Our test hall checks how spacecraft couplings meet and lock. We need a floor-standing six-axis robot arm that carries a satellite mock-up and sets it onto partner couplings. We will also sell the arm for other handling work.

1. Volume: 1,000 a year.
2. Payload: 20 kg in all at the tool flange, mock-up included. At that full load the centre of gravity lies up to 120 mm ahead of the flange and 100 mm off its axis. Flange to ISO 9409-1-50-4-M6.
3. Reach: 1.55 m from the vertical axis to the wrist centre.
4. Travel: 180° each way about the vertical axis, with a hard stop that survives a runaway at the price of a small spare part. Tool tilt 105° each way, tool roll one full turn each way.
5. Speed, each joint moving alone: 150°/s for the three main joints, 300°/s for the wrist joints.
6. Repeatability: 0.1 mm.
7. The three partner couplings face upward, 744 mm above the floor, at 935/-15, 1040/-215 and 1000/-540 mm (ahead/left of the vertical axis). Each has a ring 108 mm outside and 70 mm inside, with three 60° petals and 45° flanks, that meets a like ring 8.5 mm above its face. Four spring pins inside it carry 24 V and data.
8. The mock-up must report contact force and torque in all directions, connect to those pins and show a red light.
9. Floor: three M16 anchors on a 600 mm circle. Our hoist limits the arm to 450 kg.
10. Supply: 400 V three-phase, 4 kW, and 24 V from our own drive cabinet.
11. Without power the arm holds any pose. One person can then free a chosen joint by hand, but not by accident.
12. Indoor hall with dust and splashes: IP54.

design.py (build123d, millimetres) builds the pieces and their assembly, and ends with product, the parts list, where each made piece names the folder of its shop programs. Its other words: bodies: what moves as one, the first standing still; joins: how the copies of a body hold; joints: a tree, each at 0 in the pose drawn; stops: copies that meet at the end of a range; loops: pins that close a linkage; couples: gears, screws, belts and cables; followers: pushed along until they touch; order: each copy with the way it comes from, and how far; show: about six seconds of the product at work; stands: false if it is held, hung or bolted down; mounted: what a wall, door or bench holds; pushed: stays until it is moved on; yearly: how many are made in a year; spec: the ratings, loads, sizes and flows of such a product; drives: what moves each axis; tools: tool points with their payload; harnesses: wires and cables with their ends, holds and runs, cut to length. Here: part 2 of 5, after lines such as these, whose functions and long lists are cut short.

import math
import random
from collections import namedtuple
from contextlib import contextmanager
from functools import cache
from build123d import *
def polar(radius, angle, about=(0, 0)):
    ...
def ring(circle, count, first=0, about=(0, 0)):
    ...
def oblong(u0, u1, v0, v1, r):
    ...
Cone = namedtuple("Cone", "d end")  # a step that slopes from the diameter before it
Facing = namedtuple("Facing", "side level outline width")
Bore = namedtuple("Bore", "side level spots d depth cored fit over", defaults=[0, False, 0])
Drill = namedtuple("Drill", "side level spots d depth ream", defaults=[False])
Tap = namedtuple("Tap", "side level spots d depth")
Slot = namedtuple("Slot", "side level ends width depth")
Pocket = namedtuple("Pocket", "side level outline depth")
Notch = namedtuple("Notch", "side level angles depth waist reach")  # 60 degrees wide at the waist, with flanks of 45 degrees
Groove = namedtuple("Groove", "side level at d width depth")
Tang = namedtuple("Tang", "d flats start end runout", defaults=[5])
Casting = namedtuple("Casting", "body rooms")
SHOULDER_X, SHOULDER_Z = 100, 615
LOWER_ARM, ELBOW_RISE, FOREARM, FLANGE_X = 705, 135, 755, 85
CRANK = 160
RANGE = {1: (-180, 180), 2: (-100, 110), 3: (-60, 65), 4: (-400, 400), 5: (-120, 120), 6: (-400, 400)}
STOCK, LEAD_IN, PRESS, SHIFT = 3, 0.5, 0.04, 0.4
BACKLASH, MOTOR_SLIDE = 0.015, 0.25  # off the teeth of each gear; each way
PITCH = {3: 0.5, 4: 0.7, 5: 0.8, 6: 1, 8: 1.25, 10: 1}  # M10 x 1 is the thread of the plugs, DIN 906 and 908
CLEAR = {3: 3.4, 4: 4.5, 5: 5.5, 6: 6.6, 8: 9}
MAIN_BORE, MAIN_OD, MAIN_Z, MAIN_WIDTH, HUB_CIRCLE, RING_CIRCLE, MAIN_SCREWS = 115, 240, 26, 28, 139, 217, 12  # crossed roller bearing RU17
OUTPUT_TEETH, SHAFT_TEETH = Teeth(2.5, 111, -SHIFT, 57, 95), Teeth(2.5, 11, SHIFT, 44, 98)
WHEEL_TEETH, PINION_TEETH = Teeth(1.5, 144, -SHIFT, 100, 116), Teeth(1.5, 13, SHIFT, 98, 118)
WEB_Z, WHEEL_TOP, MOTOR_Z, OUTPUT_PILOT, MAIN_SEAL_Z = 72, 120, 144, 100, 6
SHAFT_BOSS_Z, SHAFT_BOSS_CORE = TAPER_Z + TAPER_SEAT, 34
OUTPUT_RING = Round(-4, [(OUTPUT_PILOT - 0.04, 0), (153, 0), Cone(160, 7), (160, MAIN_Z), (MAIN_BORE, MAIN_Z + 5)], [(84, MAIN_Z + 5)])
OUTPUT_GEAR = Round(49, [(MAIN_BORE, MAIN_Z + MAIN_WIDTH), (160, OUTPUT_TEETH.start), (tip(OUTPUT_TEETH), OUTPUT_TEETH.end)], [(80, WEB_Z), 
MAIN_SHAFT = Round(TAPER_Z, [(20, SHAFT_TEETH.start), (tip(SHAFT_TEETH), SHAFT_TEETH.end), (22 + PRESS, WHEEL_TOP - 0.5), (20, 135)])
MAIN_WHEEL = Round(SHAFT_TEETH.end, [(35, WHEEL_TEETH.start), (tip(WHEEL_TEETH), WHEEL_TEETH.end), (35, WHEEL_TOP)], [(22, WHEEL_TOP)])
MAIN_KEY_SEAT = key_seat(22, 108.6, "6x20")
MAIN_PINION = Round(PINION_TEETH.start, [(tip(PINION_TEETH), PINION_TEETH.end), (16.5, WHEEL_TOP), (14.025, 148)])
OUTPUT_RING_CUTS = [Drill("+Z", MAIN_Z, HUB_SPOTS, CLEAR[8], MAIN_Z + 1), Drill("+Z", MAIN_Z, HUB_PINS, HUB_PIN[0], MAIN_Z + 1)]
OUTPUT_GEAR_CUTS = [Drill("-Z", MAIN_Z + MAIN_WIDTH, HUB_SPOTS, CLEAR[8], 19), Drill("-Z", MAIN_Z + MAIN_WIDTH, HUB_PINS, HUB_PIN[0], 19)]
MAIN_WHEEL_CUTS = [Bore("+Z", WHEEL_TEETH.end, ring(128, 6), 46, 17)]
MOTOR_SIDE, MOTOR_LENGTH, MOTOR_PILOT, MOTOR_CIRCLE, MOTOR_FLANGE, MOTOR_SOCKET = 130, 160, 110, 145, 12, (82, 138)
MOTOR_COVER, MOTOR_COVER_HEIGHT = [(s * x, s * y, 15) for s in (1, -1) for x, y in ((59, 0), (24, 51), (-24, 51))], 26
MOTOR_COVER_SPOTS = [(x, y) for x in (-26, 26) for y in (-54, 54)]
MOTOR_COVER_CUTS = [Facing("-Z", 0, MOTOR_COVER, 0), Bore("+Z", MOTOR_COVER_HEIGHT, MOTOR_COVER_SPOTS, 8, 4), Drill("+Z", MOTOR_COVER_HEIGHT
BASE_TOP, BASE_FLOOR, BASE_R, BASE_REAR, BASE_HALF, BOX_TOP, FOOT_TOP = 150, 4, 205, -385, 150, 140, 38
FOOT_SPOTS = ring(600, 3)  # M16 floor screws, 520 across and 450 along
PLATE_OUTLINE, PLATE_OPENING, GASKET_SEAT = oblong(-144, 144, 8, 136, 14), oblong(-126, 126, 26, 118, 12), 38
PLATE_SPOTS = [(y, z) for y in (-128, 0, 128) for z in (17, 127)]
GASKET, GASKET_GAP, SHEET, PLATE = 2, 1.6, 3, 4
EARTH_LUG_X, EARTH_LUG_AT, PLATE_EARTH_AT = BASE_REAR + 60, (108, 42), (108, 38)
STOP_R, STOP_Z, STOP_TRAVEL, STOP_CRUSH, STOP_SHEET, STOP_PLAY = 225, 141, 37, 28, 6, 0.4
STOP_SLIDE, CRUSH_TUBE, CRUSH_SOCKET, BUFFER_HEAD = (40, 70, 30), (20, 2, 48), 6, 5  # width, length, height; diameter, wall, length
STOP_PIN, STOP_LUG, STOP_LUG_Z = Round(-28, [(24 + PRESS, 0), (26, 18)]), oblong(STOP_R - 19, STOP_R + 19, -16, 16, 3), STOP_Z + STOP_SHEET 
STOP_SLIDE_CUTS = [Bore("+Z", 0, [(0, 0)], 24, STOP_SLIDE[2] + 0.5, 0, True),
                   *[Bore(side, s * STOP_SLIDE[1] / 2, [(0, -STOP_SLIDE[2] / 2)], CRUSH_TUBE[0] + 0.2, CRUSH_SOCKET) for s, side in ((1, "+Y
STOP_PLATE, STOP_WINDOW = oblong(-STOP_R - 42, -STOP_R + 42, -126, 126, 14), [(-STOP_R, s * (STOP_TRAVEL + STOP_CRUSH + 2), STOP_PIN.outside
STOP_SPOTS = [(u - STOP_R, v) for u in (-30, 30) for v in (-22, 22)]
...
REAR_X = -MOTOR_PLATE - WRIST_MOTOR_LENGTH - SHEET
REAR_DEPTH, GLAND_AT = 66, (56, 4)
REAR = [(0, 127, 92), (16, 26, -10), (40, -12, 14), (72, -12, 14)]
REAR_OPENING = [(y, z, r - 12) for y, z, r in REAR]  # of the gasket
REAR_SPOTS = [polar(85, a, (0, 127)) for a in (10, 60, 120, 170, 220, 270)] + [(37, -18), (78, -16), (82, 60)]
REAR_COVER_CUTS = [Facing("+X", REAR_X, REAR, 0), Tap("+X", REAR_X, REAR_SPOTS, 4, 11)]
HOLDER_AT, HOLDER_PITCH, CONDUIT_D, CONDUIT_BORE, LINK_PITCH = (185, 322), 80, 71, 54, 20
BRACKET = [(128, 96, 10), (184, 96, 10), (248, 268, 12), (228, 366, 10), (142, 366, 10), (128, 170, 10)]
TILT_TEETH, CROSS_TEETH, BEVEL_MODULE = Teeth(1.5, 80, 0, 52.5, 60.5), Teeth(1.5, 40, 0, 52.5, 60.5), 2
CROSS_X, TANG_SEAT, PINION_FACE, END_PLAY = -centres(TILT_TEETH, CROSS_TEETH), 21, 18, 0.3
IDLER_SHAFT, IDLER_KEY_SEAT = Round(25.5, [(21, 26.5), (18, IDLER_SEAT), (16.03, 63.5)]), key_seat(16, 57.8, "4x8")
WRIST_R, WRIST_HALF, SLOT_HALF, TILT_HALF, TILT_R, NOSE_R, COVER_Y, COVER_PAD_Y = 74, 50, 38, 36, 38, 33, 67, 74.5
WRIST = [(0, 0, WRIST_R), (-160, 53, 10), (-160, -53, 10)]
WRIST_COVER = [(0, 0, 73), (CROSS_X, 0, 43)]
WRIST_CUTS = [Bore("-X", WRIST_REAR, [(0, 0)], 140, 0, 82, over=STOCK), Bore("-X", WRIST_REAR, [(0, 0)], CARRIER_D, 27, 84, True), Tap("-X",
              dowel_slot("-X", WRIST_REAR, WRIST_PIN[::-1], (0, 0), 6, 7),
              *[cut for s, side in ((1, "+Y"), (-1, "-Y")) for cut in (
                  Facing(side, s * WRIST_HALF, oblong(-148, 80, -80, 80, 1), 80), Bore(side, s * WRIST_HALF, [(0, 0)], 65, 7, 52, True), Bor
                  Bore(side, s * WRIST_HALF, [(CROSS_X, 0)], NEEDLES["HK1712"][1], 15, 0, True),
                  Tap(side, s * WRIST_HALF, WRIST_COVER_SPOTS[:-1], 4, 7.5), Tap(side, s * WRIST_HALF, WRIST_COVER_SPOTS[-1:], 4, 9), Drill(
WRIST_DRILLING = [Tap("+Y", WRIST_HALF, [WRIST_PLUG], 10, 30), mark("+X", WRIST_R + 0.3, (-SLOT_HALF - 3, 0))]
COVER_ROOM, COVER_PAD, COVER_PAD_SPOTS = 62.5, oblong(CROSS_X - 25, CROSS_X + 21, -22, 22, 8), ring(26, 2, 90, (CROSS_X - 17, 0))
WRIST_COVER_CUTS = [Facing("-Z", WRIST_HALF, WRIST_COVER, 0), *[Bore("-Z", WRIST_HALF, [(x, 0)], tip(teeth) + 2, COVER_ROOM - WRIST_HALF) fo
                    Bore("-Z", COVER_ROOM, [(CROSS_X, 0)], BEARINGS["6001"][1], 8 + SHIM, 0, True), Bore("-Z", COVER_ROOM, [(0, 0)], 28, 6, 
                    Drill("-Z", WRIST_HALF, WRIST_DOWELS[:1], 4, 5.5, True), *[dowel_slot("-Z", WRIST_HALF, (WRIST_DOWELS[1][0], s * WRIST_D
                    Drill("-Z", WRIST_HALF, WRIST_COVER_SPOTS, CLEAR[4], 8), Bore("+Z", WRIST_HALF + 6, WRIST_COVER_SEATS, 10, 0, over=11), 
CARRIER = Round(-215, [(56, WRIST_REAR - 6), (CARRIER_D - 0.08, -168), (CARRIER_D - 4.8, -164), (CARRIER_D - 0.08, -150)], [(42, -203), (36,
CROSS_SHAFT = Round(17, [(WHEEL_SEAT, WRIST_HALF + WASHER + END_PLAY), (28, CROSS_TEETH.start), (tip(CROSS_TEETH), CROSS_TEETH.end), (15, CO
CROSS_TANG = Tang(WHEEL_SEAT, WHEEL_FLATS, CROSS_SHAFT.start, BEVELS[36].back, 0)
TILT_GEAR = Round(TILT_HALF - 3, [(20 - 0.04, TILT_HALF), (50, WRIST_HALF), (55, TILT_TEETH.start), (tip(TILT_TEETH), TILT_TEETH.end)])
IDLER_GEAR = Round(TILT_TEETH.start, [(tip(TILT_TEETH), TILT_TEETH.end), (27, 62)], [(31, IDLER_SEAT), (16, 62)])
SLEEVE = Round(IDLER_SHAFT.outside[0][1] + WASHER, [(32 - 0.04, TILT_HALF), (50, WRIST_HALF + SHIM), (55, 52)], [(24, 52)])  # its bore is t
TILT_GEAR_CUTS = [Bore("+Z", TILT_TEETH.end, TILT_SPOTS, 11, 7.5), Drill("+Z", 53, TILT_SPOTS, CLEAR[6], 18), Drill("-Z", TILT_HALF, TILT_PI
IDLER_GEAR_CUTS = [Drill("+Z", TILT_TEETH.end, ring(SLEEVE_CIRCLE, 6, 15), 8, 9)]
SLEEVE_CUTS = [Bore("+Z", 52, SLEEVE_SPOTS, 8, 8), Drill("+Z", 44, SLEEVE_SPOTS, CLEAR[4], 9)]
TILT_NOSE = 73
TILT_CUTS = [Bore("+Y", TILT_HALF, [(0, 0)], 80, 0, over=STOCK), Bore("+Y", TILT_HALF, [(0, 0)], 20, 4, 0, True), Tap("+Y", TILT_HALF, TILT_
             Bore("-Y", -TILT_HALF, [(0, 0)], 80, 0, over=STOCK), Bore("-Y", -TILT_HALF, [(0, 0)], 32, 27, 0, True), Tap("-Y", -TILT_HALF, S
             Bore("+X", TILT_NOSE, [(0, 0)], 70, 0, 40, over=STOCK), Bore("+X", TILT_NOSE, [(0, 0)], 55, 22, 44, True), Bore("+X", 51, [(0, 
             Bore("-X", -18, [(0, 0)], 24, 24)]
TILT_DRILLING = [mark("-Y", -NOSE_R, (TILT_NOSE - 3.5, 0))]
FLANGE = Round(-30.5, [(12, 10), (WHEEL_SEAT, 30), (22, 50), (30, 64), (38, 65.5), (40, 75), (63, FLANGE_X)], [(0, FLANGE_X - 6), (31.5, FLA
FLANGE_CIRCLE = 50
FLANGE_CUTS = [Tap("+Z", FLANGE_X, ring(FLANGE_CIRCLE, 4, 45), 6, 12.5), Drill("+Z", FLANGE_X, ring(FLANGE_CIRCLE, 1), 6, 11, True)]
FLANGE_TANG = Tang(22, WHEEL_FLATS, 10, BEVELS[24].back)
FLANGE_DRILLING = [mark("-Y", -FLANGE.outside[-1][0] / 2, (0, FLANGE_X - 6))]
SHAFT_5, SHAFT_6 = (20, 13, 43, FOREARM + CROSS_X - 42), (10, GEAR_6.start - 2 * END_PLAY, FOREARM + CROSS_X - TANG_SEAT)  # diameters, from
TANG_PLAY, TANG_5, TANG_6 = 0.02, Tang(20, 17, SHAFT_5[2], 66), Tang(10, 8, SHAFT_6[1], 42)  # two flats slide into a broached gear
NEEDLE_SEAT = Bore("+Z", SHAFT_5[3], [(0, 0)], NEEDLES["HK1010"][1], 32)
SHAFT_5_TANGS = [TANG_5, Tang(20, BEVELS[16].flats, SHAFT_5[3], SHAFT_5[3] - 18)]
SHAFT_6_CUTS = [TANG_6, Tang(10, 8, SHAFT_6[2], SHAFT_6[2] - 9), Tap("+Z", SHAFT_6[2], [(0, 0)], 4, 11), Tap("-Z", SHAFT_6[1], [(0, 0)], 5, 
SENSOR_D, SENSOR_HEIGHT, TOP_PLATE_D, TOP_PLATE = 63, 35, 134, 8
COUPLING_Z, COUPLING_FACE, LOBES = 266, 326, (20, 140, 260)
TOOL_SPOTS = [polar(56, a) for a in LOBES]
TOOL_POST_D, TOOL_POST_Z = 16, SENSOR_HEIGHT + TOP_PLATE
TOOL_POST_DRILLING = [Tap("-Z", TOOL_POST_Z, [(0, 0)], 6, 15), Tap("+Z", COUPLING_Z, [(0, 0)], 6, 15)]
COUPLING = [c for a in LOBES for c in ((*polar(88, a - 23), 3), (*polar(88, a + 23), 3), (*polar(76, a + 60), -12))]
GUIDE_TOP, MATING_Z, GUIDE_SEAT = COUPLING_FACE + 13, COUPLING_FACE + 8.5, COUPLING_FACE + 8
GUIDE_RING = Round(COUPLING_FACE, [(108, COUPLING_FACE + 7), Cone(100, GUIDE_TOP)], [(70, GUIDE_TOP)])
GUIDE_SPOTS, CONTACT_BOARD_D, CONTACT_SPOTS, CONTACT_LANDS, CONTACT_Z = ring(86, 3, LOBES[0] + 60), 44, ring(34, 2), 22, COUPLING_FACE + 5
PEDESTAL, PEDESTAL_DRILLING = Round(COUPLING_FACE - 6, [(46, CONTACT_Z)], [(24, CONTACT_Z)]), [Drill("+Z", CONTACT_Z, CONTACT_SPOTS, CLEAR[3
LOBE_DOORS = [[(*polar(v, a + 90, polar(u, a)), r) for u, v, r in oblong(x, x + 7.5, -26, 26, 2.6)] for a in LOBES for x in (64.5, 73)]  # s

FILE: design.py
COUPLING_CUTS = [Bore("+Z", COUPLING_FACE, [(0, 0)], 70, COUPLING_FACE - PEDESTAL.start), Bore("+Z", COUPLING_FACE, TOOL_SPOTS, 14, 32), Drill("+Z", COUPLING_FACE - 32, TOOL_SPOTS, CLEAR[6], 29),
                 Drill("+Z", PEDESTAL.start, [(0, 0)], 24, 55), Tap("+Z", COUPLING_FACE, GUIDE_SPOTS, 4, 10), Tap("+Z", PEDESTAL.start, CONTACT_SPOTS, 3, 9), *[Pocket("+Z", COUPLING_FACE, door, 1) for door in LOBE_DOORS]]
GUIDE_RING_CUTS = [Notch("+Z", GUIDE_TOP, LOBES, 9.3, MATING_Z, 76), Bore("+Z", GUIDE_TOP, GUIDE_SPOTS, 8, GUIDE_TOP - GUIDE_SEAT), Drill("+Z", GUIDE_SEAT, GUIDE_SPOTS, CLEAR[4], 9)]
FOIL_ROWS = [(63, SENSOR_HEIGHT), (72, SENSOR_HEIGHT), (88, 50), (105, 72), (119, 96), (127, 121), (132, 147), (134, 174), (134, 202), (132, 230), (129, 258), (122, 286), (102, 294)]  # radius, z
LAMP_TURN, LAMP_R, LAMP_RISE, LAMP_SIZE, TOOL_ENTRY = 174, 108, 162, (26, 46, 36), (-8, 232)
LAMP_FOOT, LAMP_LEG, LAMP_HALF, LAMP_SHEET, LAMP_FOOT_SPOTS, LAMP_SPOTS = 86, 180, 15, 6, [(52, 0), (76, 0)], ring(20, 2, 90, (0, LAMP_RISE))
COUPLING_BACK_CUTS = [Facing("-Z", COUPLING_Z, COUPLING, 0), Tap("-Z", COUPLING_Z, [polar(LAMP_R - x, LAMP_TURN) for x, _ in LAMP_FOOT_SPOTS], 4, 9)]
BOX_AT, BOX_SIZE, BOX_RISE = (1058, -327), (788, 1222, 608), 52
PARTNERS_AT, PARTNER_FACE, DOCK_TURN = [(935, -15), (1040, -215), (1000, -540)], 83, -40  # the turn that sets petals over gaps
PARTNER_Z, PARTNER_MATING = BOX_RISE + BOX_SIZE[2] + 1, PARTNER_FACE + MATING_Z - COUPLING_FACE


# ---- Sketches and features
PLANES = {"X": Plane.YZ, "Y": Plane.XZ, "Z": Plane.XY}
SENSE = {"X": 1, "Y": -1, "Z": 1}
BOTTOM = (Align.CENTER, Align.CENTER, Align.MIN)


def spot(axis, level, at):
    return PLANES[axis].from_local_coords((*at, level * SENSE[axis]))


def outward(side):
    return spot(side[1], int(side[0] + "1"), (0, 0))


def belt(circles):
    """For each circle of an outline: centre, radius, the angle at which the belt meets it, and how far it wraps."""
    leaves = [math.degrees(math.atan2(b[1] - a[1], b[0] - a[0]) - math.acos((a[2] - b[2]) / math.dist(a[:2], b[:2]))) for a, b in zip(circles, circles[1:] + circles[:1])]
    return [(c[:2], c[2], meets, (goes - meets) % 360 if c[2] > 0 else -((meets - goes) % 360)) for c, meets, goes in zip(circles, leaves[-1:] + leaves, leaves)]


def outline(circles, grow=0):
    arcs = [[polar(r + grow, meets + wrap * k / 2, at) for k in range(3)] for at, r, meets, wrap in belt(circles)]
    return Face(Wire([edge for arc, after in zip(arcs, arcs[1:] + arcs[:1]) for edge in (Edge.make_three_point_arc(*arc), Edge.make_line(arc[2], after[0]))]))


def rounded_path(points):
    """Lines through points (u, v) or (u, v, radius of that corner)."""
    edges, here = [], Vector(points[0][:2])
    for before, corner, after in zip(points, points[1:], [*points[2:], None]):
        at = Vector(corner[:2])
        if len(corner) == 2:
            edges.append(Edge.make_line(here, at))
            here = at
            continue
        back, on = (Vector(before[:2]) - at).normalized(), (Vector(after[:2]) - at).normalized()
        half = math.acos(back.dot(on)) / 2
        leg = corner[2] / math.tan(half)
        edges += [Edge.make_line(here, at + back * leg), Edge.make_three_point_arc(at + back * leg, at + (back + on).normalized() * corner[2] * (1 / math.sin(half) - 1), at + on * leg)]
        here = at + on * leg
    return edges


def swept(axis, circles, profile):
    """A drafted body: a profile of (offset, level, corner radius) led round an outline."""
    profile = [(p[0], p[1] * SENSE[axis], *p[2:]) for p in profile]
    edges, rim = rounded_path(profile), belt(circles)
    path = [e for k, e in enumerate(edges) if 0 < k < len(edges) - 1 or abs((e @ 0).Y - (e @ 1).Y) > 1e-6]
    faces = [outline(circles, p.X).translate((0, 0, p.Y)) for p in (path[0] @ 0, path[-1] @ 1)]
    for (at, r, meets, wrap), (next_at, next_r, leaves, _) in zip(rim, rim[1:] + rim[:1]):
        first, last = (Plane(polar(r, a, at), polar(1, a), polar(1, a - 90)) for a in (meets, leaves))
        faces += [Face.revolve(first * edge, abs(wrap), Axis((*at, 0), (0, 0, wrap))) for edge in path]
        faces += [Face.extrude(last * edge, Vector(polar(next_r, leaves, next_at)) - last.origin) for edge in path]
    return PLANES[axis] * Solid(Shell(faces))


def revolved(axis, section, at=(0, 0)):
    """A closed section of (radius, level, corner radius) turned about an axis."""
    section = [(p[0], p[1] * SENSE[axis], *p[2:]) for p in section]
    return PLANES[axis] * (Pos(*at) * Solid.revolve(Plane.XZ * Face(Wire(rounded_path([*section, section[0]]))), 360, Axis.Z))


def boss(axis, at, *profile):
    return revolved(axis, [(0, profile[0][1]), *profile, (0, profile[-1][1])], at)


def barrel(axis, at, d, start, end):
    return boss(axis, at, (d / 2, start), (d / 2, end))


def prism(axis, circles, start, end, grow=0):
    return swept(axis, circles, [(grow, start), (grow, end)])


def pilot_depth(cut):
    """How deep the drill goes before a tap or reamer."""
    return cut.depth + (2 * PITCH[cut.d] if isinstance(cut, Tap) else 1 if cut.ream else 0)


def pilot_size(cut):
    return round(cut.d - (PITCH[cut.d] if isinstance(cut, Tap) else 0.2 if cut.ream else 0), 1)


def notch_corners(cut, angle, inset):
    apex = polar(2 * inset, angle)
    return [polar(cut.reach - 2 * inset, angle - 30, apex), apex, polar(cut.reach - 2 * inset, angle + 30, apex)]


def machine(cuts):
    """Takes machined faces, seats and holes from the part that is being built."""
    for cut in cuts:
        if isinstance(cut, Tang):
            with Locations(*[(0, s * (cut.flats + cut.d - TANG_PLAY) / 2, cut.start) for s in (1, -1)]):
                Box(cut.d, cut.d, 2 * abs(cut.end - cut.start), mode=Mode.SUBTRACT)
            if cut.runout:
                add([barrel("X", (s * ((cut.flats - TANG_PLAY) / 2 + cut.runout), cut.end), 2 * cut.runout, -cut.d, cut.d) for s in (1, -1)], mode=Mode.SUBTRACT)
            continue
        axis, up = cut.side[1], int(cut.side[0] + "1")
        if isinstance(cut, Facing):
            band = outline(cut.outline, 2)
            if 0 < cut.width < min(r for _, _, r in cut.outline):
                band = Face(band.outer_wire(), [outline(cut.outline, -cut.width).outer_wire()])
            extrude(PLANES[axis].offset(cut.level * SENSE[axis]) * band, STOCK + 1, outward(cut.side), mode=Mode.SUBTRACT)
            continue
        if isinstance(cut, Slot):
            add(prism(axis, [(*at, cut.width / 2) for at in cut.ends], cut.level + up, cut.level - up * cut.depth), mode=Mode.SUBTRACT)
            continue
        if isinstance(cut, Pocket):
            add(prism(axis, cut.outline, cut.level + up, cut.level - up * cut.depth), mode=Mode.SUBTRACT)
            continue
        if isinstance(cut, Notch):
            add([Solid.make_loft([Wire.make_polygon([(*at, z) for at in notch_corners(cut, angle, cut.waist - z)]) for z in (cut.level - cut.depth, cut.level + 0.5)], True) for angle in cut.angles], mode=Mode.SUBTRACT)
            continue
        r = cut.d / 2
        if isinstance(cut, Groove):
            add(revolved(axis, [(r + u * cut.width / 2, cut.level + up * v) for u, v in ((-1, 1), (1, 1), (1, -cut.depth), (-1, -cut.depth))], cut.at), mode=Mode.SUBTRACT)
            continue
        if isinstance(cut, Bore):
            mouth = [(r + LEAD_IN, cut.over + 0.5), (r + LEAD_IN, 0), (r, -LEAD_IN)] if cut.fit else [(r, cut.over + 0.5)]
            section = [(0, cut.over + 0.5), *mouth, (r, -cut.depth), (0, -cut.depth)]
        else:
            core, deep = pilot_size(cut) / 2, pilot_depth(cut)
            section = [(0, 0.5), (r, 0.5), (r, -cut.depth), *([(core, -cut.depth), (core, -deep)] if core < r else []), (0, -deep - 0.6 * core)]
        add([revolved(axis, [(u, cut.level + up * v) for u, v in section], at) for at in cut.spots], mode=Mode.SUBTRACT)


def cast_and_machined(casting, cuts):
    with BuildPart() as piece:
        add(casting.body)
        for room in casting.rooms:
            add(room, mode=Mode.SUBTRACT)
        machine(cuts)
    return piece.part


def tang_socket(tang):
    return oblong(-(tang.d + TANG_PLAY) / 2, (tang.d + TANG_PLAY) / 2, -tang.flats / 2, tang.flats / 2, tang.d / 5)


def broached(gear, tang):
    with BuildPart() as piece:
        add(gear)
        add(prism("Z", tang_socket(tang), tang.start - 1, tang.end + 1), mode=Mode.SUBTRACT)
    return piece.part


def keyway_top(seat):
    return seat.level - seat.depth + seat.width + 0.3


def keyed(gear, seat):
    box = gear.bounding_box()
    with BuildPart() as piece:
        add(gear)
        with Locations((keyway_top(seat) / 2, 0, box.center().Z)):
            Box(keyway_top(seat), seat.width, box.size.Z + 2, mode=Mode.SUBTRACT)
    return piece.part


def contour(start, steps):
    begins = [start, *(s[1] for s in steps)]
    return list(dict.fromkeys((step[0], z) for step, begin in zip(steps, begins) for z in (begin, step[1])[isinstance(step, Cone):]))


def broken(outside, inside):
    """The two contours (diameter, z) of a turned piece, with a lead-in on every square outside corner."""
    loop, sides = [*outside, *inside[::-1]], ([], [])
    for k, (d, z) in enumerate(loop):
        back, on = (Vector((p[0] - d) / 2, p[1] - z) for p in (loop[k - 1], loop[(k + 1) % len(loop)]))
        size = min(LEAD_IN, 0.4 * back.length, 0.4 * on.length)
        square = d > 0 and on.normalized().cross(back.normalized()).Z > 0.999
        sides[k >= len(outside)].extend([(round(d + 2 * v.X * size / v.length, 3), round(z + v.Y * size / v.length, 3)) for v in (back, on)] if square else [(d, z)])
    return sides[0], sides[1][::-1]


def contours(sizes):
    return contour(sizes.start, sizes.outside), contour(sizes.start, sizes.inside or [(0, sizes.outside[-1][1])])


def tooth_gap(module, count, shift=0):
    """The room between two involute teeth of 20 degrees, lying on +x."""
    pitch, pressure = module * count / 2, math.radians(20)
    base, root, top = pitch * math.cos(pressure), pitch + module * (shift - 1.25), pitch + module * (shift + 1.04)
    involute = lambda a: math.tan(a) - a
    half = lambda r: math.degrees((math.pi / 2 - 2 * shift * math.tan(pressure) + BACKLASH / module) / count - involute(pressure) + involute(math.acos(min(base / r, 1))))
    low = max(base, root)
    flanks = [[polar(r, s * half(r)) for r in (low + (top - low) * (k / 4) ** 1.5 for k in range(5))] for s in (-1, 1)]
    feet = [polar(root, s * half(low)) for s in (-1, 1)]
    curves = [Edge.make_spline([Vector(p) for p in f]) if count < 30 else Edge.make_three_point_arc(f[0], f[2], f[4]) for f in flanks]
    radial = [Edge.make_line(foot, f[0]) for foot, f in zip(feet, flanks) if root < base]
    return Wire([*curves, *radial, Edge.make_line(*feet), Edge.make_three_point_arc(flanks[0][-1], (top + 0.3 * module, 0), flanks[1][-1])])


def turned(outside, inside, cuts=(), teeth=None):
    """A turned piece along z, with its holes and its teeth; a tooth lies on +x."""
    outside, inside = broken(outside, inside)
    with BuildPart() as piece:
        with BuildSketch(Plane.XZ):
            Polygon(*[(d / 2, z) for d, z in outside + inside[::-1]], align=None)
        revolve(axis=Axis.Z)
        machine(cuts)
        if teeth:
            gap = Solid.extrude(Face(tooth_gap(*teeth[:3])).translate((0, 0, teeth.start - 0.5)), (0, 0, teeth.end - teeth.start + 1))
            with PolarLocations(0, teeth.count, 180 / teeth.count):
                add(gap, mode=Mode.SUBTRACT)
    return piece.part


def sheet(shape, thickness, holes=(), windows=(), plane=Plane.XY):
    """A flat piece: an outline or a diameter, with holes (diameter, places) and windows."""
    with BuildPart() as piece:
        with BuildSketch(plane):
            add(outline(shape)) if isinstance(shape, list) else Circle(shape / 2)
            for d, spots in holes:
                with Locations(*spots):
                    Circle(d / 2, mode=Mode.SUBTRACT)
            for window in windows:
                add(outline(window), mode=Mode.SUBTRACT)
        extrude(amount=thickness)
    return piece.part


def angle_section(foot, leg, t=SHEET):
    """A sheet bent square, inside radius one thickness: the foot lies along +x and the leg along +z."""
    return Plane.XZ * Face(Wire(rounded_path([(foot, 0), (foot, t), (t, t, t), (t, leg), (0, leg), (0, 0, 2 * t), (foot, 0)])))


def faceted(loops):
    """A solid of triangles between closed loops of points; the last loop joins the first."""
    quads = [(low[k - 1], low[k], high[k], high[k - 1]) for low, high in zip(loops, loops[1:] + loops[:1]) for k in range(len(low))]
    corners = [t for a, b, c, d in quads for t in (((a, b, c), (a, c, d)) if math.dist(a, c) < math.dist(b, d) else ((a, b, d), (b, c, d)))]
    return Solid(Shell([Face(Wire.make_polygon(t)) for t in corners if len(set(t)) == 3])).fix()


# ---- Castings: the body as poured, with its stock, and the rooms that cores leave in it
@cache
def base_casting():
    with BuildPart() as body:
        add(boss("Z", (0, 0), (BASE_R, BASE_FLOOR), (BASE_R - 6, 118, 24), (88, 144, 4), (87, BASE_TOP + STOCK)))
        add(swept("Z", oblong(BASE_REAR - 40, -60, -BASE_HALF, BASE_HALF, 24), [(0, BASE_FLOOR), (-4, BOX_TOP, 10), (-16, BOX_TOP)]))
        fillet(body.edges(Select.NEW), 8)
        add(swept("Z", STOP_PLATE, [(1, BOX_TOP - 1), (0, STOP_Z + STOCK)]))
        for at in FOOT_SPOTS:
            add(swept("Z", [(0, 0, 120), (*at, 40)], [(0, BASE_FLOOR), (-2, FOOT_TOP + STOCK, 6), (-10, FOOT_TOP + STOCK)]))
            add(boss("Z", at, (35, BASE_FLOOR), (34, -STOCK)))
        split(bisect_by=Plane.YZ.offset(BASE_REAR - STOCK))
    with BuildPart() as room:
        add(boss("Z", (0, 0), (150, 12), (BASE_R - 9, 12, 8), (BASE_R - 15, 108, 16), (110, 126, 8), (88, 122, 8), (44, 122), (44, BASE_TOP + 20)))
        add(swept("Z", oblong(BASE_REAR + 18, -120, 9 - BASE_HALF, BASE_HALF - 9, 14), [(0, 12), (-3, 124)]))
        add(prism("X", PLATE_OPENING, BASE_REAR - 20, BASE_REAR + 40))
        add(prism("X", oblong(EARTH_LUG_AT[0] - 10, BASE_HALF, 0, EARTH_LUG_AT[1] + 8, 6), EARTH_LUG_X, EARTH_LUG_X + 14), mode=Mode.SUBTRACT)
        add(prism("Y", [(u - STOP_R, z, 8) for u, z in ((25, 110), (39, 132), (-39, 132), (-25, 110))], -BASE_HALF, BASE_HALF), mode=Mode.SUBTRACT)  # the beam that holds the stop
    return Casting(body.part, [room.part])


def make_base():
    return cast_and_machined(base_casting(), BASE_CUTS + BASE_DRILLING)


@cache
def bearing_plate_casting():
    with BuildPart() as body:
        add(swept("Z", RIM, [(-1, RIM_Z - 14), (0, RIM_Z - 4), (-0.3, RIM_Z + STOCK)]))
        add(swept("Z", RIM, [(-31, RIM_Z - 4), (-29, RIM_Z + STOCK + 1)]), mode=Mode.SUBTRACT)
        add(boss("Z", (0, 0), (228, RIM_Z - 13), (128, BASE_TOP + 3)))
        add(boss("Z", (0, 0), (136, RIM_Z - 6), (132, RIM_Z + 10)))
        add(boss("Z", SHAFT_1, (31, RIM_Z - 6), (29.5, BASE_TOP + SHAFT_BOSS_Z)))
        add(swept("Z", STOP_LUG, [(0.3, RIM_Z - 12), (-0.2, STOP_LUG_Z)]))
        add(revolved("Z", [(116, BASE_TOP + 5), (118, STOP_LUG_Z), (125, STOP_LUG_Z), (127, BASE_TOP + 5)]))  # level with the lug: the plate lies on both to be machined
        for at in OIL_SPOTS:
            add(boss("Z", at, (14, RIM_Z - 12), (12, BASE_TOP + 7)))
        add(boss("Z", (0, 0), (92, BASE_TOP), (91, RIM_Z + STOCK), (116, RIM_Z + STOCK), (118, RIM_Z + 40)), mode=Mode.SUBTRACT)
    return Casting(body.part, [])


def make_bearing_plate():
    return cast_and_machined(bearing_plate_casting(), BEARING_PLATE_CUTS + BEARING_PLATE_DRILLING)


@cache
def frame_casting():
    with BuildPart() as case:
        add(swept("Y", [(*SHOULDER, 169), (*SHAFT_2, 136), (-78, 248, 18), *CASE_TOE], [(-9, CASE_IN), (1.2, CASE_IN, 8), (0, CASE_Y - 3)]))
        add(prism("Y", CASE, CASE_Y - 4, CASE_Y + STOCK))
        for s, end, root in zip((-1, 1), RANGE[2], ((-36, 146, 10), (138, 72, 10))):
            face = SIDE_DAMPER_AT[0] + s * (SIDE_DAMPER[0] / 2 + 5)
            lug = swept("Y", [(face, 110, 5), root, (face + s * 22, 194, 5), (face, 194, 5)][::s], [(-3, CASE_IN + 1), (0, CASE_IN + 1, 2), (0, CASE_IN + 33, 2), (-3, CASE_IN + 33)])
            add(Pos(SHOULDER_X, 0, SHOULDER_Z) * Rot(0, end + s * OVERRUN, 0) * lug)
    with BuildPart() as case_room:
        add(swept("Y", CASE, [(-18, CASE_IN + 11), (-9, CASE_IN + 11, 6), (-9, CASE_Y - 32, 6), (-23, CASE_Y - 22), (-23, CASE_Y + 20)]))
        add(boss("Y", SHOULDER, (136, CASE_IN), (132, CHEEK_Y + MAIN_Z + 10)), mode=Mode.SUBTRACT)
        add([swept("Y", rib, [(0, CASE_IN), (-1.5, CHEEK_Y + MAIN_Z + 8, 4), (-8, CHEEK_Y + MAIN_Z + 8)]) for rib in FEED_RIBS], mode=Mode.SUBTRACT)
        add(boss("Y", SHAFT_2, (31.5, CASE_IN), (29.5, CHEEK_Y + SHAFT_BOSS_Z)), mode=Mode.SUBTRACT)
        add(boss("Y", SHAFT_2, (SHAFT_BOSS_CORE / 2 - 4, CASE_IN + 11), (SHAFT_BOSS_CORE / 2, CASE_IN + 15), (SHAFT_BOSS_CORE / 2 + 1, CHEEK_Y + SHAFT_BOSS_Z + 5)))
        add(boss("Y", SHOULDER, (91, CHEEK_Y - 10), (91, CHEEK_Y + MAIN_Z + STOCK), (116, CHEEK_Y + MAIN_Z + STOCK), (118, CHEEK_Y + 60)))
    with BuildPart() as body:
        add(swept("Z", RIM, [(0, RIM_Z - STOCK), (-1, RIM_Z + 16, 4), (-8, RIM_Z + 16)]))
        add(swept("Z", [(0, 0, 240), (*MOTOR_1, 84)], [(0, RIM_Z + 10), (-4, DECK_Z, 24), (-32, DECK_Z)]))
        fillet(body.edges(Select.NEW), 4)
        add(swept("Z", [(*SHAFT_1, 127), (*MOTOR_1, 97)], [(0, RIM_Z + 10), (-4, HUMP_Z, 6), (-11, HUMP_Z)]))
        add(boss("Z", MOTOR_1, (85, HUMP_Z - 5), (84, BASE_TOP + MOTOR_Z + STOCK)))
        add(boss("Z", SHAFT_1, (30, HUMP_Z - 5), (29, BOSS_Z, 4), (20, BOSS_Z)))
        add(swept("Z", [(0, 0, 46), (*POST_SPOTS[1], 19), (*POST_SPOTS[0], 19)], [(0, DECK_Z - 5), (-2, POST_Z)]))
        fillet(body.edges(Select.NEW), 4)
        add(swept("Z", DOME, [(0.5, DECK_Z - 5), (-2, DOME_Z, 10), (-14, DOME_Z)]))
        add(prism("Y", [(83, DECK_Z - 6, 7), (83, 330, 5.5)], -CASE_IN - 10, CASE_IN + 10))  # rib between the gear cases
        add([case.part, case.part.mirror(Plane.XZ)])
    with BuildPart() as room:
        add(swept("Z", [(0, 0, 231), (*MOTOR_1, 75)], [(0, RIM_Z - 20), (-4, DECK_Z - 9, DECK_HAUNCH), (-8 - DECK_HAUNCH, DECK_Z - 9)]))
        add(swept("Z", [(*SHAFT_1, 116), (*MOTOR_1, 86)], [(0, RIM_Z - 20), (-3, BASE_TOP + WHEEL_TOP + 1)]))
        add(swept("Z", DOME, [(-7.5, DECK_Z - 20), (-10, DOME_Z - 9, 4), (-16, DOME_Z - 9)]))
        add(swept("Z", POST_POCKET, [(0, DECK_Z - 12), (-1, POST_Z - POST_ROOF - 3), (-4, POST_Z - POST_ROOF)]))
        add(boss("Z", MOTOR_1, (MOTOR_PILOT / 2 - STOCK, DECK_Z), (MOTOR_PILOT / 2 - STOCK - 1, BASE_TOP + MOTOR_Z + STOCK)))
        add(barrel("Z", (0, 0), 56, RIM_Z, 300))
    return Casting(body.part, [room.part, case_room.part, case_room.part.mirror(Plane.XZ)])


def make_frame():
    return cast_and_machined(frame_casting(), FRAME_CUTS + FRAME_DRILLING)

@cache
def gear_cover_casting(s):
    top, ceiling = CHEEK_Y + 130, CHEEK_Y + WHEEL_TOP + 1
    with BuildPart() as body:
        add(swept("Y", CASE, [(0, s * (CASE_Y - STOCK)), (-2, s * top, 9), (-12, s * top)]))
        add(boss("Y", SHOULDER, (164, s * (top - 12)), (112, s * (LID_Y + STOCK))))
        fillet(body.edges(Select.NEW), 10)
        add(boss("Y", MOTOR_2, (MOTOR_PAD_R + 1, s * (top - 5)), (MOTOR_PAD_R, s * (CHEEK_Y + MOTOR_Z + STOCK))))
        add(boss("Y", SHAFT_2, (31, s * (top - 5)), (29, s * (top + 15), 4), (20, s * (top + 15))))
        fillet(body.edges(Select.NEW), 4)
        add(swept("Y", LUG, [(0, s * LUG_Y), (-1, s * (top - 2), 5), (-8, s * (top - 2))]))
        add(swept("Y", LID_PAD, [(0.5, s * top), (-0.5, s * (LID_Y - 1), 2), (-4, s * (LID_Y - 1))]))
    with BuildPart() as room:
        add(swept("Y", CASE, [(-22, s * (CASE_Y - 20)), (-23.5, s * ceiling, 4), (-30, s * ceiling)]))
        add(boss("Y", SHOULDER, (138, s * (ceiling - 2)), (104, s * (LID_Y - 11), 6), (65, s * (LID_Y - 11)), (65, s * (LID_Y + 12))))
        add(barrel("Y", SHAFT_2, 62, s * ceiling, s * LID_Y), mode=Mode.SUBTRACT)
        add(barrel("Y", MOTOR_2, MOTOR_PILOT - 2 * STOCK, s * CASE_Y, s * (CHEEK_Y + MOTOR_Z + 12)))
    return Casting(body.part, [room.part])


def make_left_gear_cover():
    return cast_and_machined(gear_cover_casting(1), gear_cover_cuts(1))


def make_right_gear_cover():
    return cast_and_machined(gear_cover_casting(-1), gear_cover_cuts(-1))


@cache
def motor_cover_casting():
    with BuildPart() as body:
        add(swept("Z", MOTOR_COVER, [(0, -STOCK), (-1.5, MOTOR_COVER_HEIGHT, 4), (-7, MOTOR_COVER_HEIGHT)]))
        add(boss("Z", (-8, 0), (22, MOTOR_COVER_HEIGHT - 1), (21, MOTOR_COVER_HEIGHT + 5, 2), (16, MOTOR_COVER_HEIGHT + 5)))
        fillet(body.edges(Select.NEW), 2)
    with BuildPart() as room:
        add(swept("Z", MOTOR_COVER, [(-3.5, -10), (-5.5, MOTOR_COVER_HEIGHT - 4, 2), (-9, MOTOR_COVER_HEIGHT - 4)]))
        add([boss("Z", at, (10.5, -11), (12, MOTOR_COVER_HEIGHT)) for at in MOTOR_COVER_SPOTS], mode=Mode.SUBTRACT)
    return Casting(body.part, [room.part])


def make_motor_cover():
    return cast_and_machined(motor_cover_casting(), MOTOR_COVER_CUTS)


def arm_section(z, back, front, half, corner):
    """Across the lower arm: a rounded box whose front and back are crowned for draft."""
    crown = 0.03 * half
    points = [(front, 0), (front - crown, half, corner), (back + crown, half, corner), (back, 0), (back + crown, -half, corner), (front - crown, -half, corner), (front, 0)]
    return Wire(rounded_path(points)).translate((0, 0, z))


def both_ways(profile):
    """A profile that starts on the parting, and its mirror image."""
    return [(p[0], -p[1], *p[2:]) for p in profile[:0:-1]] + profile


@cache
def lower_arm_casting():
    with BuildPart() as body:
        add(Solid.make_loft([arm_section(*row, ARM_CORNER) for row in ARM_ROWS]))
        add(boss("Y", (0, 0), *both_ways([(CHEEK_R + 3, 0), (CHEEK_R, 98, 5), (108, 98)])))
        fillet(body.edges(Select.NEW), 5)
        add(boss("Y", (0, 0), (88, 96), (87, CHEEK_Y + STOCK)))
        add([boss("Y", (0, 0), (93, 2 - FORK_HALF), (94, -110)), boss("Y", (0, 0), (42, FORK_HALF - 2), (43, 110))], mode=Mode.SUBTRACT)
        add(boss("Y", (0, LOWER_ARM), *both_ways([(HEAD_R, 0), (HEAD_R - 2, HEAD_HALF + STOCK)])))
        fillet(body.edges(Select.NEW), 6)
        for s in (1, -1):
            add(Pos(spot("Y", 0, SIDE_DAMPER_AT)) * swept("Y", HORN, [(6, s * 80), (5.6, s * 89.4), (0.7, s * 89.4, 3), (0, s * (HORN_Y + STOCK))]))
        add(swept("Y", oblong(96, FRONT_DAMPER_X + STOCK + 0.5, FRONT_DAMPER_Z - 17, FRONT_DAMPER_Z + 17, 4), both_ways([(0, 0), (-1.5, 64)])))
        for y, z in ARM_CLAMPS:
            add(swept("Y", oblong(ARM_PAD_OUT - STOCK, 4, z - 16, z + 16, 6), both_ways([(0, 0), (-1.5, y + 24)])))
    with BuildPart() as room:
        add(Solid.make_loft([arm_section(z, back + ARM_WALL, front - ARM_WALL, min(half - ARM_WALL, FORK_HALF - 2), ARM_CORNER - ARM_WALL) for z, back, front, half in ARM_ROWS]))
        add(barrel("Y", (0, LOWER_ARM), 88, -70, 70), mode=Mode.SUBTRACT)
        add(boss("Y", (0, LOWER_ARM), (17, -80), (17, -28), (26, -24), (26, 24), (17, 28), (17, 80)))
        add(prism("Y", [(0, LOWER_ARM - 6, 18), (6, LOWER_ARM - 55, 18)], -20, 20))
        add([prism("X", oblong(y - 22, y + 50, z - 15, z + 15, 5), -30, ARM_PAD_IN) for y, z in ARM_CLAMPS], mode=Mode.SUBTRACT)
        add(prism("X", oblong(-FORK_HALF, FORK_HALF, STRIKE_Z - STRIKE_HALF, STRIKE_Z + STRIKE_HALF, 5), -30, ARM_PAD_IN), mode=Mode.SUBTRACT)
        add(prism("Y", FORK_GAP, -FORK_HALF, FORK_HALF))
        add(prism("Y", ARM_WINDOW, 30, 80))
    return Casting(body.part, [room.part])


def make_lower_arm():
    return cast_and_machined(lower_arm_casting(), LOWER_ARM_CUTS + LOWER_ARM_DRILLING)


@cache
def parallel_arm_casting():
    with BuildPart() as body:
        add(swept("Y", [(0, 0, 86.5), (-CRANK, 0, 30.5)], [(-1, -69), (0, -58), (-1, -36, 2), (-7, -36)]))
        add(boss("Y", (0, 0), (85, -68), (83, -CHEEK_Y - STOCK)))
        add(boss("Y", (-CRANK, 0), (27, ROD_SCREW_Y - STOCK), (29.5, -58), (28.5, LEVER_Y + STOCK)))
        add(boss("Y", (0, 0), (45, -110), (42, -76), (42 - 0.6, -58), (68, -35)), mode=Mode.SUBTRACT)
    return Casting(body.part, [])


def make_parallel_arm():
    d, shoulder = PARALLEL_ARM_JOURNAL
    with BuildPart() as piece:
        add(parallel_arm_casting().body)
        add(revolved("Y", [(d / 2, shoulder), (d / 2 + 20, shoulder), (d / 2 + 20, -110), (d / 2, -110)]), mode=Mode.SUBTRACT)
        machine(PARALLEL_ARM_CUTS)
    return piece.part


@cache
def tie_rod_casting():
    r, (a, b, c, d), bend = ROD_DEPTH / 2, ROD_KINKS, 60
    neck = [(ROD_BACK + 14, 6, 18), (bend, 76, r - bend)]  # flares into the lower eye, as the damper's pad does into the upper
    shank = [(0, 0, r), *neck, (bend, a, r - bend), (ROD_SET - bend, b, bend + r), (ROD_SET - bend, c, bend + r), (bend, d, r - bend),
             (0, LOWER_ARM, r), (bend, d, bend + r), (ROD_SET - bend, c, r - bend), (ROD_SET - bend, b, r - bend), (bend, a, bend + r)]
    pad = [(-ROD_BACK, -85, 4), *((ROD_DAMPER_X + STOCK - 4, z, 4) for z in (-20, 54)), (-ROD_BACK, 54, 4)]
    with BuildPart() as body:
        add(Pos(-ROD_BACK, 0, 0) * swept("Y", shank, [(-7, -ROD_WIDTH / 2), (-0.5, -ROD_WIDTH / 2, 4), (0, -6), (-1, ROD_WIDTH / 2, 5), (-7, ROD_WIDTH / 2)]))
        add([boss("Y", at, (ROD_EYE - 0.5, -ROD_HALF - STOCK), (ROD_EYE, -6), (ROD_EYE - 1, ROD_HALF + STOCK)) for at in ROD_EYES])
        add(Pos(0, 0, ROD_DAMPER_Z) * swept("Y", pad, [(-0.3, -ROD_WIDTH / 2), (0, -6), (-0.6, ROD_WIDTH / 2)]))
        add([boss("Y", at, (23.3, -22), (22.7, -6), (23.7, 22)) for at in ROD_EYES], mode=Mode.SUBTRACT)
    return Casting(body.part, [])


def make_tie_rod():
    return cast_and_machined(tie_rod_casting(), TIE_ROD_CUTS + TIE_ROD_DRILLING)


@cache
def housing_casting():
    ear = [(0, 0, 52), (90, -12, 32), (222, 132, 14), (176, 168, 16), (60, 168, 16), (22, 90, 16), (-14, 70, -18)]
    lever = [(-CRANK, -4, 44), (0, -4, 64), (80, -6, 40), (150, 100, 24), (60, 130, 24), (-92, 158, -104)]  # it spreads over the right ear
    with BuildPart() as body:
        add(boss("X", AXIS_4, (77, 60), (76, 238), (81, 240), (81, NOSE_X - 3), (77, NOSE_X + STOCK)))
        add(swept("X", GEAR_CASE, [(0, -STOCK), (0, 104, 12), (-14, 104)]))
        fillet(body.edges(Select.NEW), 4)
        add(prism("Y", oblong(40, 190, 96, 176, 14), -EAR_IN - 5, EAR_IN + 5))
        for s in (1, -1):
            add(swept("Y", ear, [(0, s * EAR_IN), (-1, s * EAR_OUT, 6), (-8, s * EAR_OUT)]))
            add(boss("Y", (0, 0), (49, s * (EAR_OUT - 8)), (41, s * (BOSS_Y + STOCK))))
            fillet(body.edges(Select.NEW), 4)
            add(boss("Y", (226, ELBOW_RISE), (11, s * 68), (9, s * 88, 2), (5, s * 88)))
        add(swept("Y", [*lever[:3], (30, 70, 28), (-22, 80, -22)], [(0, -EAR_IN), (0, -EAR_OUT)]))
        add(prism("X", [(-78, 50, 6), (-58, 41, -12), (-30, 62, 6), (-70, 80, 6)], 1, 90))  # blends the right ear into the gear case
        add(swept("Y", lever, [(-4, 5 - EAR_OUT), (1, 5 - EAR_OUT, 0.9), (0, LEVER_BACK, 6), (-8, LEVER_BACK)]))
        add(Solid.make_loft([(PLANES["Y"].offset(-y) * outline([(-CRANK, 0, r), (x, 0, nose)])).outer_wire() for y, r, x, nose in ((-EAR_IN - 2, 37, -108, 28), (LEVER_Y + STOCK, 33, 3 - CRANK, 32.5))], True))
        add([boss("Y", at, (12, EAR_OUT - 4), (11, PAD_Y + STOCK)) for at in PAD_SPOTS])
        fillet(body.edges(Select.NEW), 3)
    with BuildPart() as room:
        add(boss("X", AXIS_4, (67, -20), (66, 88), (46, 88), (46, 106), (64, 120), (64, 222), (61, 228), (61, NOSE_X + 20)))
        add(barrel("X", LAYSHAFT_AT, 79, -20, 88))
        add(prism("X", oblong(-75, 75, 70, 140, 24), 22, 86))
        add(prism("Y", oblong(124, 182, 110, 158, 10), -80, 80))
    return Casting(body.part, [room.part, barrel("Y", (0, 0), 56, -BOSS_Y - 15, BOSS_Y + 15), barrel("Y", (-CRANK, 0), ROD_SEAT_D - 2 * STOCK, LEVER_Y - ROD_SEAT + STOCK, 0),
                               swept("Y", LEVER_POCKET, [(2, LEVER_BACK - 12), (0, ROD_SCREW_Y - STOCK)])])


def make_upper_arm_housing():
    return cast_and_machined(housing_casting(), HOUSING_CUTS + HOUSING_DRILLING)


@cache
def rear_cover_casting():
    with BuildPart() as body:
        add(swept("X", REAR, [(0, REAR_X + STOCK), (-2.5, REAR_X - REAR_DEPTH, 9), (-12.5, REAR_X - REAR_DEPTH)]))
    with BuildPart() as room:
        add(swept("X", REAR, [(-3.5, REAR_X + 12), (-6.5, REAR_X - REAR_DEPTH + 4, 5), (-12.5, REAR_X - REAR_DEPTH + 4)]))
        add([boss("X", at, (4.5, REAR_X + 13), (7.5, REAR_X - REAR_DEPTH)) for at in REAR_SPOTS], mode=Mode.SUBTRACT)
    return Casting(body.part, [room.part])


def make_rear_cover():
    return cast_and_machined(rear_cover_casting(), REAR_COVER_CUTS)


@cache
def wrist_casting():
    swing, gap = RANGE[5][1], NOSE_R + 2
    wedge = [polar(110, s * swing, polar(gap, s * (swing + 90))) for s in (1, -1)]
    with BuildPart() as body:
        add(swept("Y", WRIST, both_ways([(1.5, 0), (0, WRIST_HALF + STOCK)])))
        add(boss("X", (0, 0), (67, WRIST_REAR - STOCK), (67, -156, 5), (48, -150.5)))
    with BuildPart() as slot:
        with BuildSketch(Plane.XZ):
            Polygon((100, -100), (100, 100), wedge[0], (-gap / math.sin(math.radians(swing)), 0), wedge[1], align=None)
            Circle(TILT_R + 4)
        extrude(amount=SLOT_HALF, both=True)
        add(barrel("Y", (0, 0), 54, -65, 65))
    with BuildPart() as room:
        add(barrel("X", (0, 0), 86, WRIST_REAR - 20, -116))
        add(swept("Y", [(CROSS_X, 0, 38.5), (CROSS_X - 16, 0, 38.5)], [(-12, -36.5), (0, -36.5, 8), (0, 36.5, 8), (-12, 36.5)]))
    return Casting(body.part, [room.part, slot.part])


def make_wrist_housing():
    return cast_and_machined(wrist_casting(), WRIST_CUTS + WRIST_DRILLING)


@cache
def wrist_cover_casting():
    with BuildPart() as body:
        add(swept("Z", WRIST_COVER, [(0, WRIST_HALF - STOCK), (-1, 60, 6), (-8, COVER_Y, 6), (-14, COVER_Y)]))
        add(swept("Z", COVER_PAD, [(0, COVER_Y - 1), (-1, COVER_PAD_Y, 2), (-4, COVER_PAD_Y)]))
        fillet(body.edges(Select.NEW), 2)
    return Casting(body.part, [swept("Z", WRIST_COVER, [(-12, WRIST_HALF - 10), (-13, COVER_ROOM - 2)])])


def make_wrist_cover():
    return cast_and_machined(wrist_cover_casting(), WRIST_COVER_CUTS)


@cache
def tilt_casting():
    with BuildPart() as body:
        add(boss("Y", (0, 0), *both_ways([(TILT_R, 0), (TILT_R - 1, TILT_HALF + STOCK)])))
        add(barrel("X", (0, 0), 2 * NOSE_R, 0, TILT_NOSE + STOCK))
    return Casting(body.part, [barrel("X", (0, 0), 46, 8, TILT_NOSE + 20)])


def make_tilt_housing():
    return cast_and_machined(tilt_casting(), TILT_CUTS + TILT_DRILLING)


def make_forearm_tube():
    return turned(TUBE_OUTSIDE, TUBE_INSIDE, TUBE_DRILLING)


# ---- Turned and hobbed pieces
def make_output_ring():
    return turned(*contours(OUTPUT_RING), OUTPUT_RING_CUTS)


def make_output_gear():
    return turned(*contours(OUTPUT_GEAR), OUTPUT_GEAR_CUTS, OUTPUT_TEETH)


def make_intermediate_shaft():
    return turned(*contours(MAIN_SHAFT), [MAIN_KEY_SEAT], SHAFT_TEETH)


def make_intermediate_wheel():
    return keyed(turned(*contours(MAIN_WHEEL), MAIN_WHEEL_CUTS, WHEEL_TEETH), MAIN_KEY_SEAT)


def make_motor_pinion():
    return turned(*contours(MAIN_PINION), teeth=PINION_TEETH)


def make_cable_pipe():
    return turned(*contours(PIPE))


def make_stop_pin():
    return turned(*contours(STOP_PIN))


def make_stop_slide():
    with BuildPart() as slide:
        Box(*STOP_SLIDE, align=(Align.CENTER, Align.CENTER, Align.MAX))
        machine(STOP_SLIDE_CUTS)
    return slide.part


def make_crush_tube():
    d, wall, length = CRUSH_TUBE
    return sheet(d, length, [(d - 2 * wall, [(0, 0)])])


def make_rod_pin():
    return turned(*contours(ROD_PIN), ROD_PIN_DRILLING)


def make_elbow_shaft():
    return turned(*contours(ELBOW_SHAFT))


def make_wrist_pinion(axis):
    return turned(*contours(WRIST_PINIONS[axis]), teeth=WRIST_PINION_TEETH[axis])


def make_layshaft():
    return turned(*contours(LAYSHAFT), [LAYSHAFT_KEY_SEAT], LAYSHAFT_TEETH)


def make_layshaft_wheel():
    return keyed(turned(*contours(WHEEL_4), teeth=WHEEL_4_TEETH), LAYSHAFT_KEY_SEAT)


def make_outer_shaft_gear():
    return broached(turned(*contours(GEAR_5), teeth=GEAR_5_TEETH), TANG_5)


def make_inner_shaft_gear():
    return broached(turned(*contours(GEAR_6), teeth=GEAR_6_TEETH), TANG_6)


def make_tube_gear():
    return turned(*contours(TUBE_GEAR), TUBE_GEAR_CUTS, TUBE_TEETH)


def make_bearing_carrier():
    return turned(*contours(CARRIER))


def make_cross_shaft():
    return turned(*contours(CROSS_SHAFT), [CROSS_TANG], CROSS_TEETH)


def make_tilt_gear():
    return turned(*contours(TILT_GEAR), TILT_GEAR_CUTS, TILT_TEETH)


def make_idler_gear():
    return keyed(turned(*contours(IDLER_GEAR), IDLER_GEAR_CUTS, TILT_TEETH), IDLER_KEY_SEAT)


def make_trunnion_sleeve():
    return turned(*contours(SLEEVE), SLEEVE_CUTS)


def make_tool_flange():
    return turned(*contours(FLANGE), [*FLANGE_CUTS, FLANGE_TANG, *FLANGE_DRILLING])


def make_tool_post():
    with BuildPart() as piece:
        add(barrel("Z", (0, 0), TOOL_POST_D, TOOL_POST_Z, COUPLING_Z))
        machine(TOOL_POST_DRILLING)
    return piece.part


def make_guide_ring():
    return turned(*contours(GUIDE_RING), GUIDE_RING_CUTS)


def make_contact_pedestal():
    return turned(*contours(PEDESTAL), PEDESTAL_DRILLING)


def make_outer_drive_shaft():
    d, bore, start, end = SHAFT_5
    with BuildPart() as piece:
        add(sheet(d, end - start, [(bore, [(0, 0)])], plane=Plane.XY.offset(start)))
        machine([*SHAFT_5_TANGS, NEEDLE_SEAT])
    return piece.part

def make_inner_drive_shaft():
    d, start, end = SHAFT_6
    with BuildPart() as piece:
        add(barrel("Z", (0, 0), d, start, end))
        machine(SHAFT_6_CUTS)
    return piece.part


# ---- Plates, brackets, dampers and boards
def shifted(spots, by):
    return [(u + by[0], v + by[1]) for u, v in spots]


BRAKE_BOARD_HOLES, MEASURING_BOARD_HOLES = shifted(BRAKE_BOARD_SPOTS, BUTTONS_AT), shifted(MEASURING_BOARD_SPOTS, MEASURING_BOARD_AT)
STANDOFF_D = 4.2
CONNECTOR_HOLES = [(CLEAR[6], PLATE_SPOTS), (BUTTON_HOLE, shifted(BUTTON_SPOTS, BUTTONS_AT)), (20.5, [SIGNAL_AT]), (STANDOFF_D, BRAKE_BOARD_HOLES)]
CONNECTOR_WINDOWS = [oblong(POWER_AT[0] - 43, POWER_AT[0] + 43, POWER_AT[1] - 18, POWER_AT[1] + 18, 3)]
CONNECTOR_TAPS = [(4, [*POWER_SPOTS, *TRAY_SPOTS, *shifted(GUARD_SPOTS, BUTTONS_AT), PLATE_EARTH_AT]), (3, SIGNAL_SPOTS)]
TRAY_HOLES = [(STANDOFF_D, MEASURING_BOARD_HOLES), (CLEAR[6], ring(CLAMP_PITCH, 2, 90, TRAY_CLAMP_AT)), (CLEAR[4], shifted(EARTH_BAR_SPOTS, EARTH_BAR_AT))]
TRAY_LIP_SPOTS, TRAY_DRILLING = shifted(TRAY_SPOTS, (0, -TRAY_Z)), [Tap("-Z", 0, shifted(BATTERY_SPOTS, BATTERY_AT), 3, SHEET + 2)]
POST_FOOT, POST_HEIGHT, POST_HALF, POST_AT = 33, 105, 27, (BOOT_AT[0] + CLAMP_RISE, BOOT_AT[1])
# The tie rod sweeps low over this bracket: the clamp leans the harness out of its way, and a tie holds the leads of motor 3 where they cross under it
POST_CLAMP_AT, POST_CLAMP_LEAN, POST_TIE_AT, TIE_PITCH, TIED_D = (8, 87), 22, (-17, 50), 16, 11
POST_FOOT_SPOTS, POST_CLAMP_SPOTS = shifted(POST_SPOTS, (-POST_AT[0], -POST_AT[1])), ring(CLAMP_PITCH, 2, -POST_CLAMP_LEAN, POST_CLAMP_AT)
POST_LEG_SPOTS = POST_CLAMP_SPOTS + ring(TIE_PITCH, 2, 90, POST_TIE_AT)
MOTOR_END = ring(48, 2)
MOTOR_END_SPOTS = [p for at in WRIST_MOTOR_AT.values() for p in shifted(MOTOR_END, at)]
REAR_PLATE_HOLES = [(36, list(WRIST_MOTOR_AT.values())), (CLEAR[4], MOTOR_END_SPOTS + REAR_SPOTS), (25.3, [GLAND_AT])]
HOLDER_SPOTS = [(u * HOLDER_PITCH / 2, v * HOLDER_PITCH / 2) for u in (-1, 1) for v in (-1, 1)]
BRACKET_HOLES, BRACKET_THICK = [(CLEAR[8], PAD_SPOTS), (CONDUIT_D + 6, [HOLDER_AT]), (CLEAR[6], shifted(HOLDER_SPOTS, HOLDER_AT))], 5
TOP_PLATE_HOLES = [(CLEAR[6], TOOL_SPOTS + ring(FLANGE_CIRCLE, 4)), (26, [(0, 0)])]


def make_connector_plate():
    return sheet(PLATE_OUTLINE, PLATE, CONNECTOR_HOLES + CONNECTOR_TAPS, CONNECTOR_WINDOWS)


def make_button_guard():
    return sheet(BUTTON_GUARD, GUARD_SHEET, [(CLEAR[4], GUARD_SPOTS)], [GUARD_WINDOW])


def make_connector_gasket():
    return sheet(PLATE_OUTLINE, GASKET, [(CLEAR[6], PLATE_SPOTS)], [PLATE_OPENING])


def make_board_tray():
    with BuildPart() as piece:
        extrude(angle_section(TRAY_LENGTH, TRAY_LIP - TRAY_Z), TRAY_HALF, both=True)
        machine([Drill("-Z", 0, spots, d, SHEET + 1) for d, spots in TRAY_HOLES] + [Drill("-X", 0, TRAY_LIP_SPOTS, CLEAR[4], SHEET + 1), *TRAY_DRILLING])
    return piece.part


def make_cable_bracket():
    with BuildPart() as piece:
        extrude(angle_section(POST_FOOT, POST_HEIGHT), POST_HALF, both=True)
        machine([Drill("-Z", 0, POST_FOOT_SPOTS, CLEAR[6], SHEET + 1), Drill("-X", 0, POST_LEG_SPOTS, CLEAR[6], SHEET + 1)])
    return piece.part


def make_lamp_bracket():
    with BuildPart() as piece:
        extrude(angle_section(LAMP_FOOT, LAMP_LEG, LAMP_SHEET), LAMP_HALF, both=True)
        machine([Drill("-Z", 0, LAMP_FOOT_SPOTS, CLEAR[4], LAMP_SHEET + 1), Drill("-X", 0, LAMP_SPOTS, CLEAR[4], LAMP_SHEET + 1)])
    return piece.part


def make_round_cover():
    return sheet(LID_D, SHEET, [(CLEAR[6], LID_SPOTS), (10, [VENT_AT])])


def make_stop_plate():
    return sheet(STOP_PLATE, STOP_SHEET, [(CLEAR[8], STOP_SPOTS)], [STOP_WINDOW])


def make_motor_plate():
    with BuildPart() as piece:
        add(prism("X", GEAR_CASE, -MOTOR_PLATE, 0))
        machine(MOTOR_PLATE_CUTS)
    return piece.part


def make_rear_plate():
    return sheet(REAR, SHEET, REAR_PLATE_HOLES)


def make_rear_gasket():
    return sheet(REAR, GASKET, [(CLEAR[4], REAR_SPOTS)], [REAR_OPENING])


def make_conduit_bracket():
    return sheet(BRACKET, BRACKET_THICK, BRACKET_HOLES)
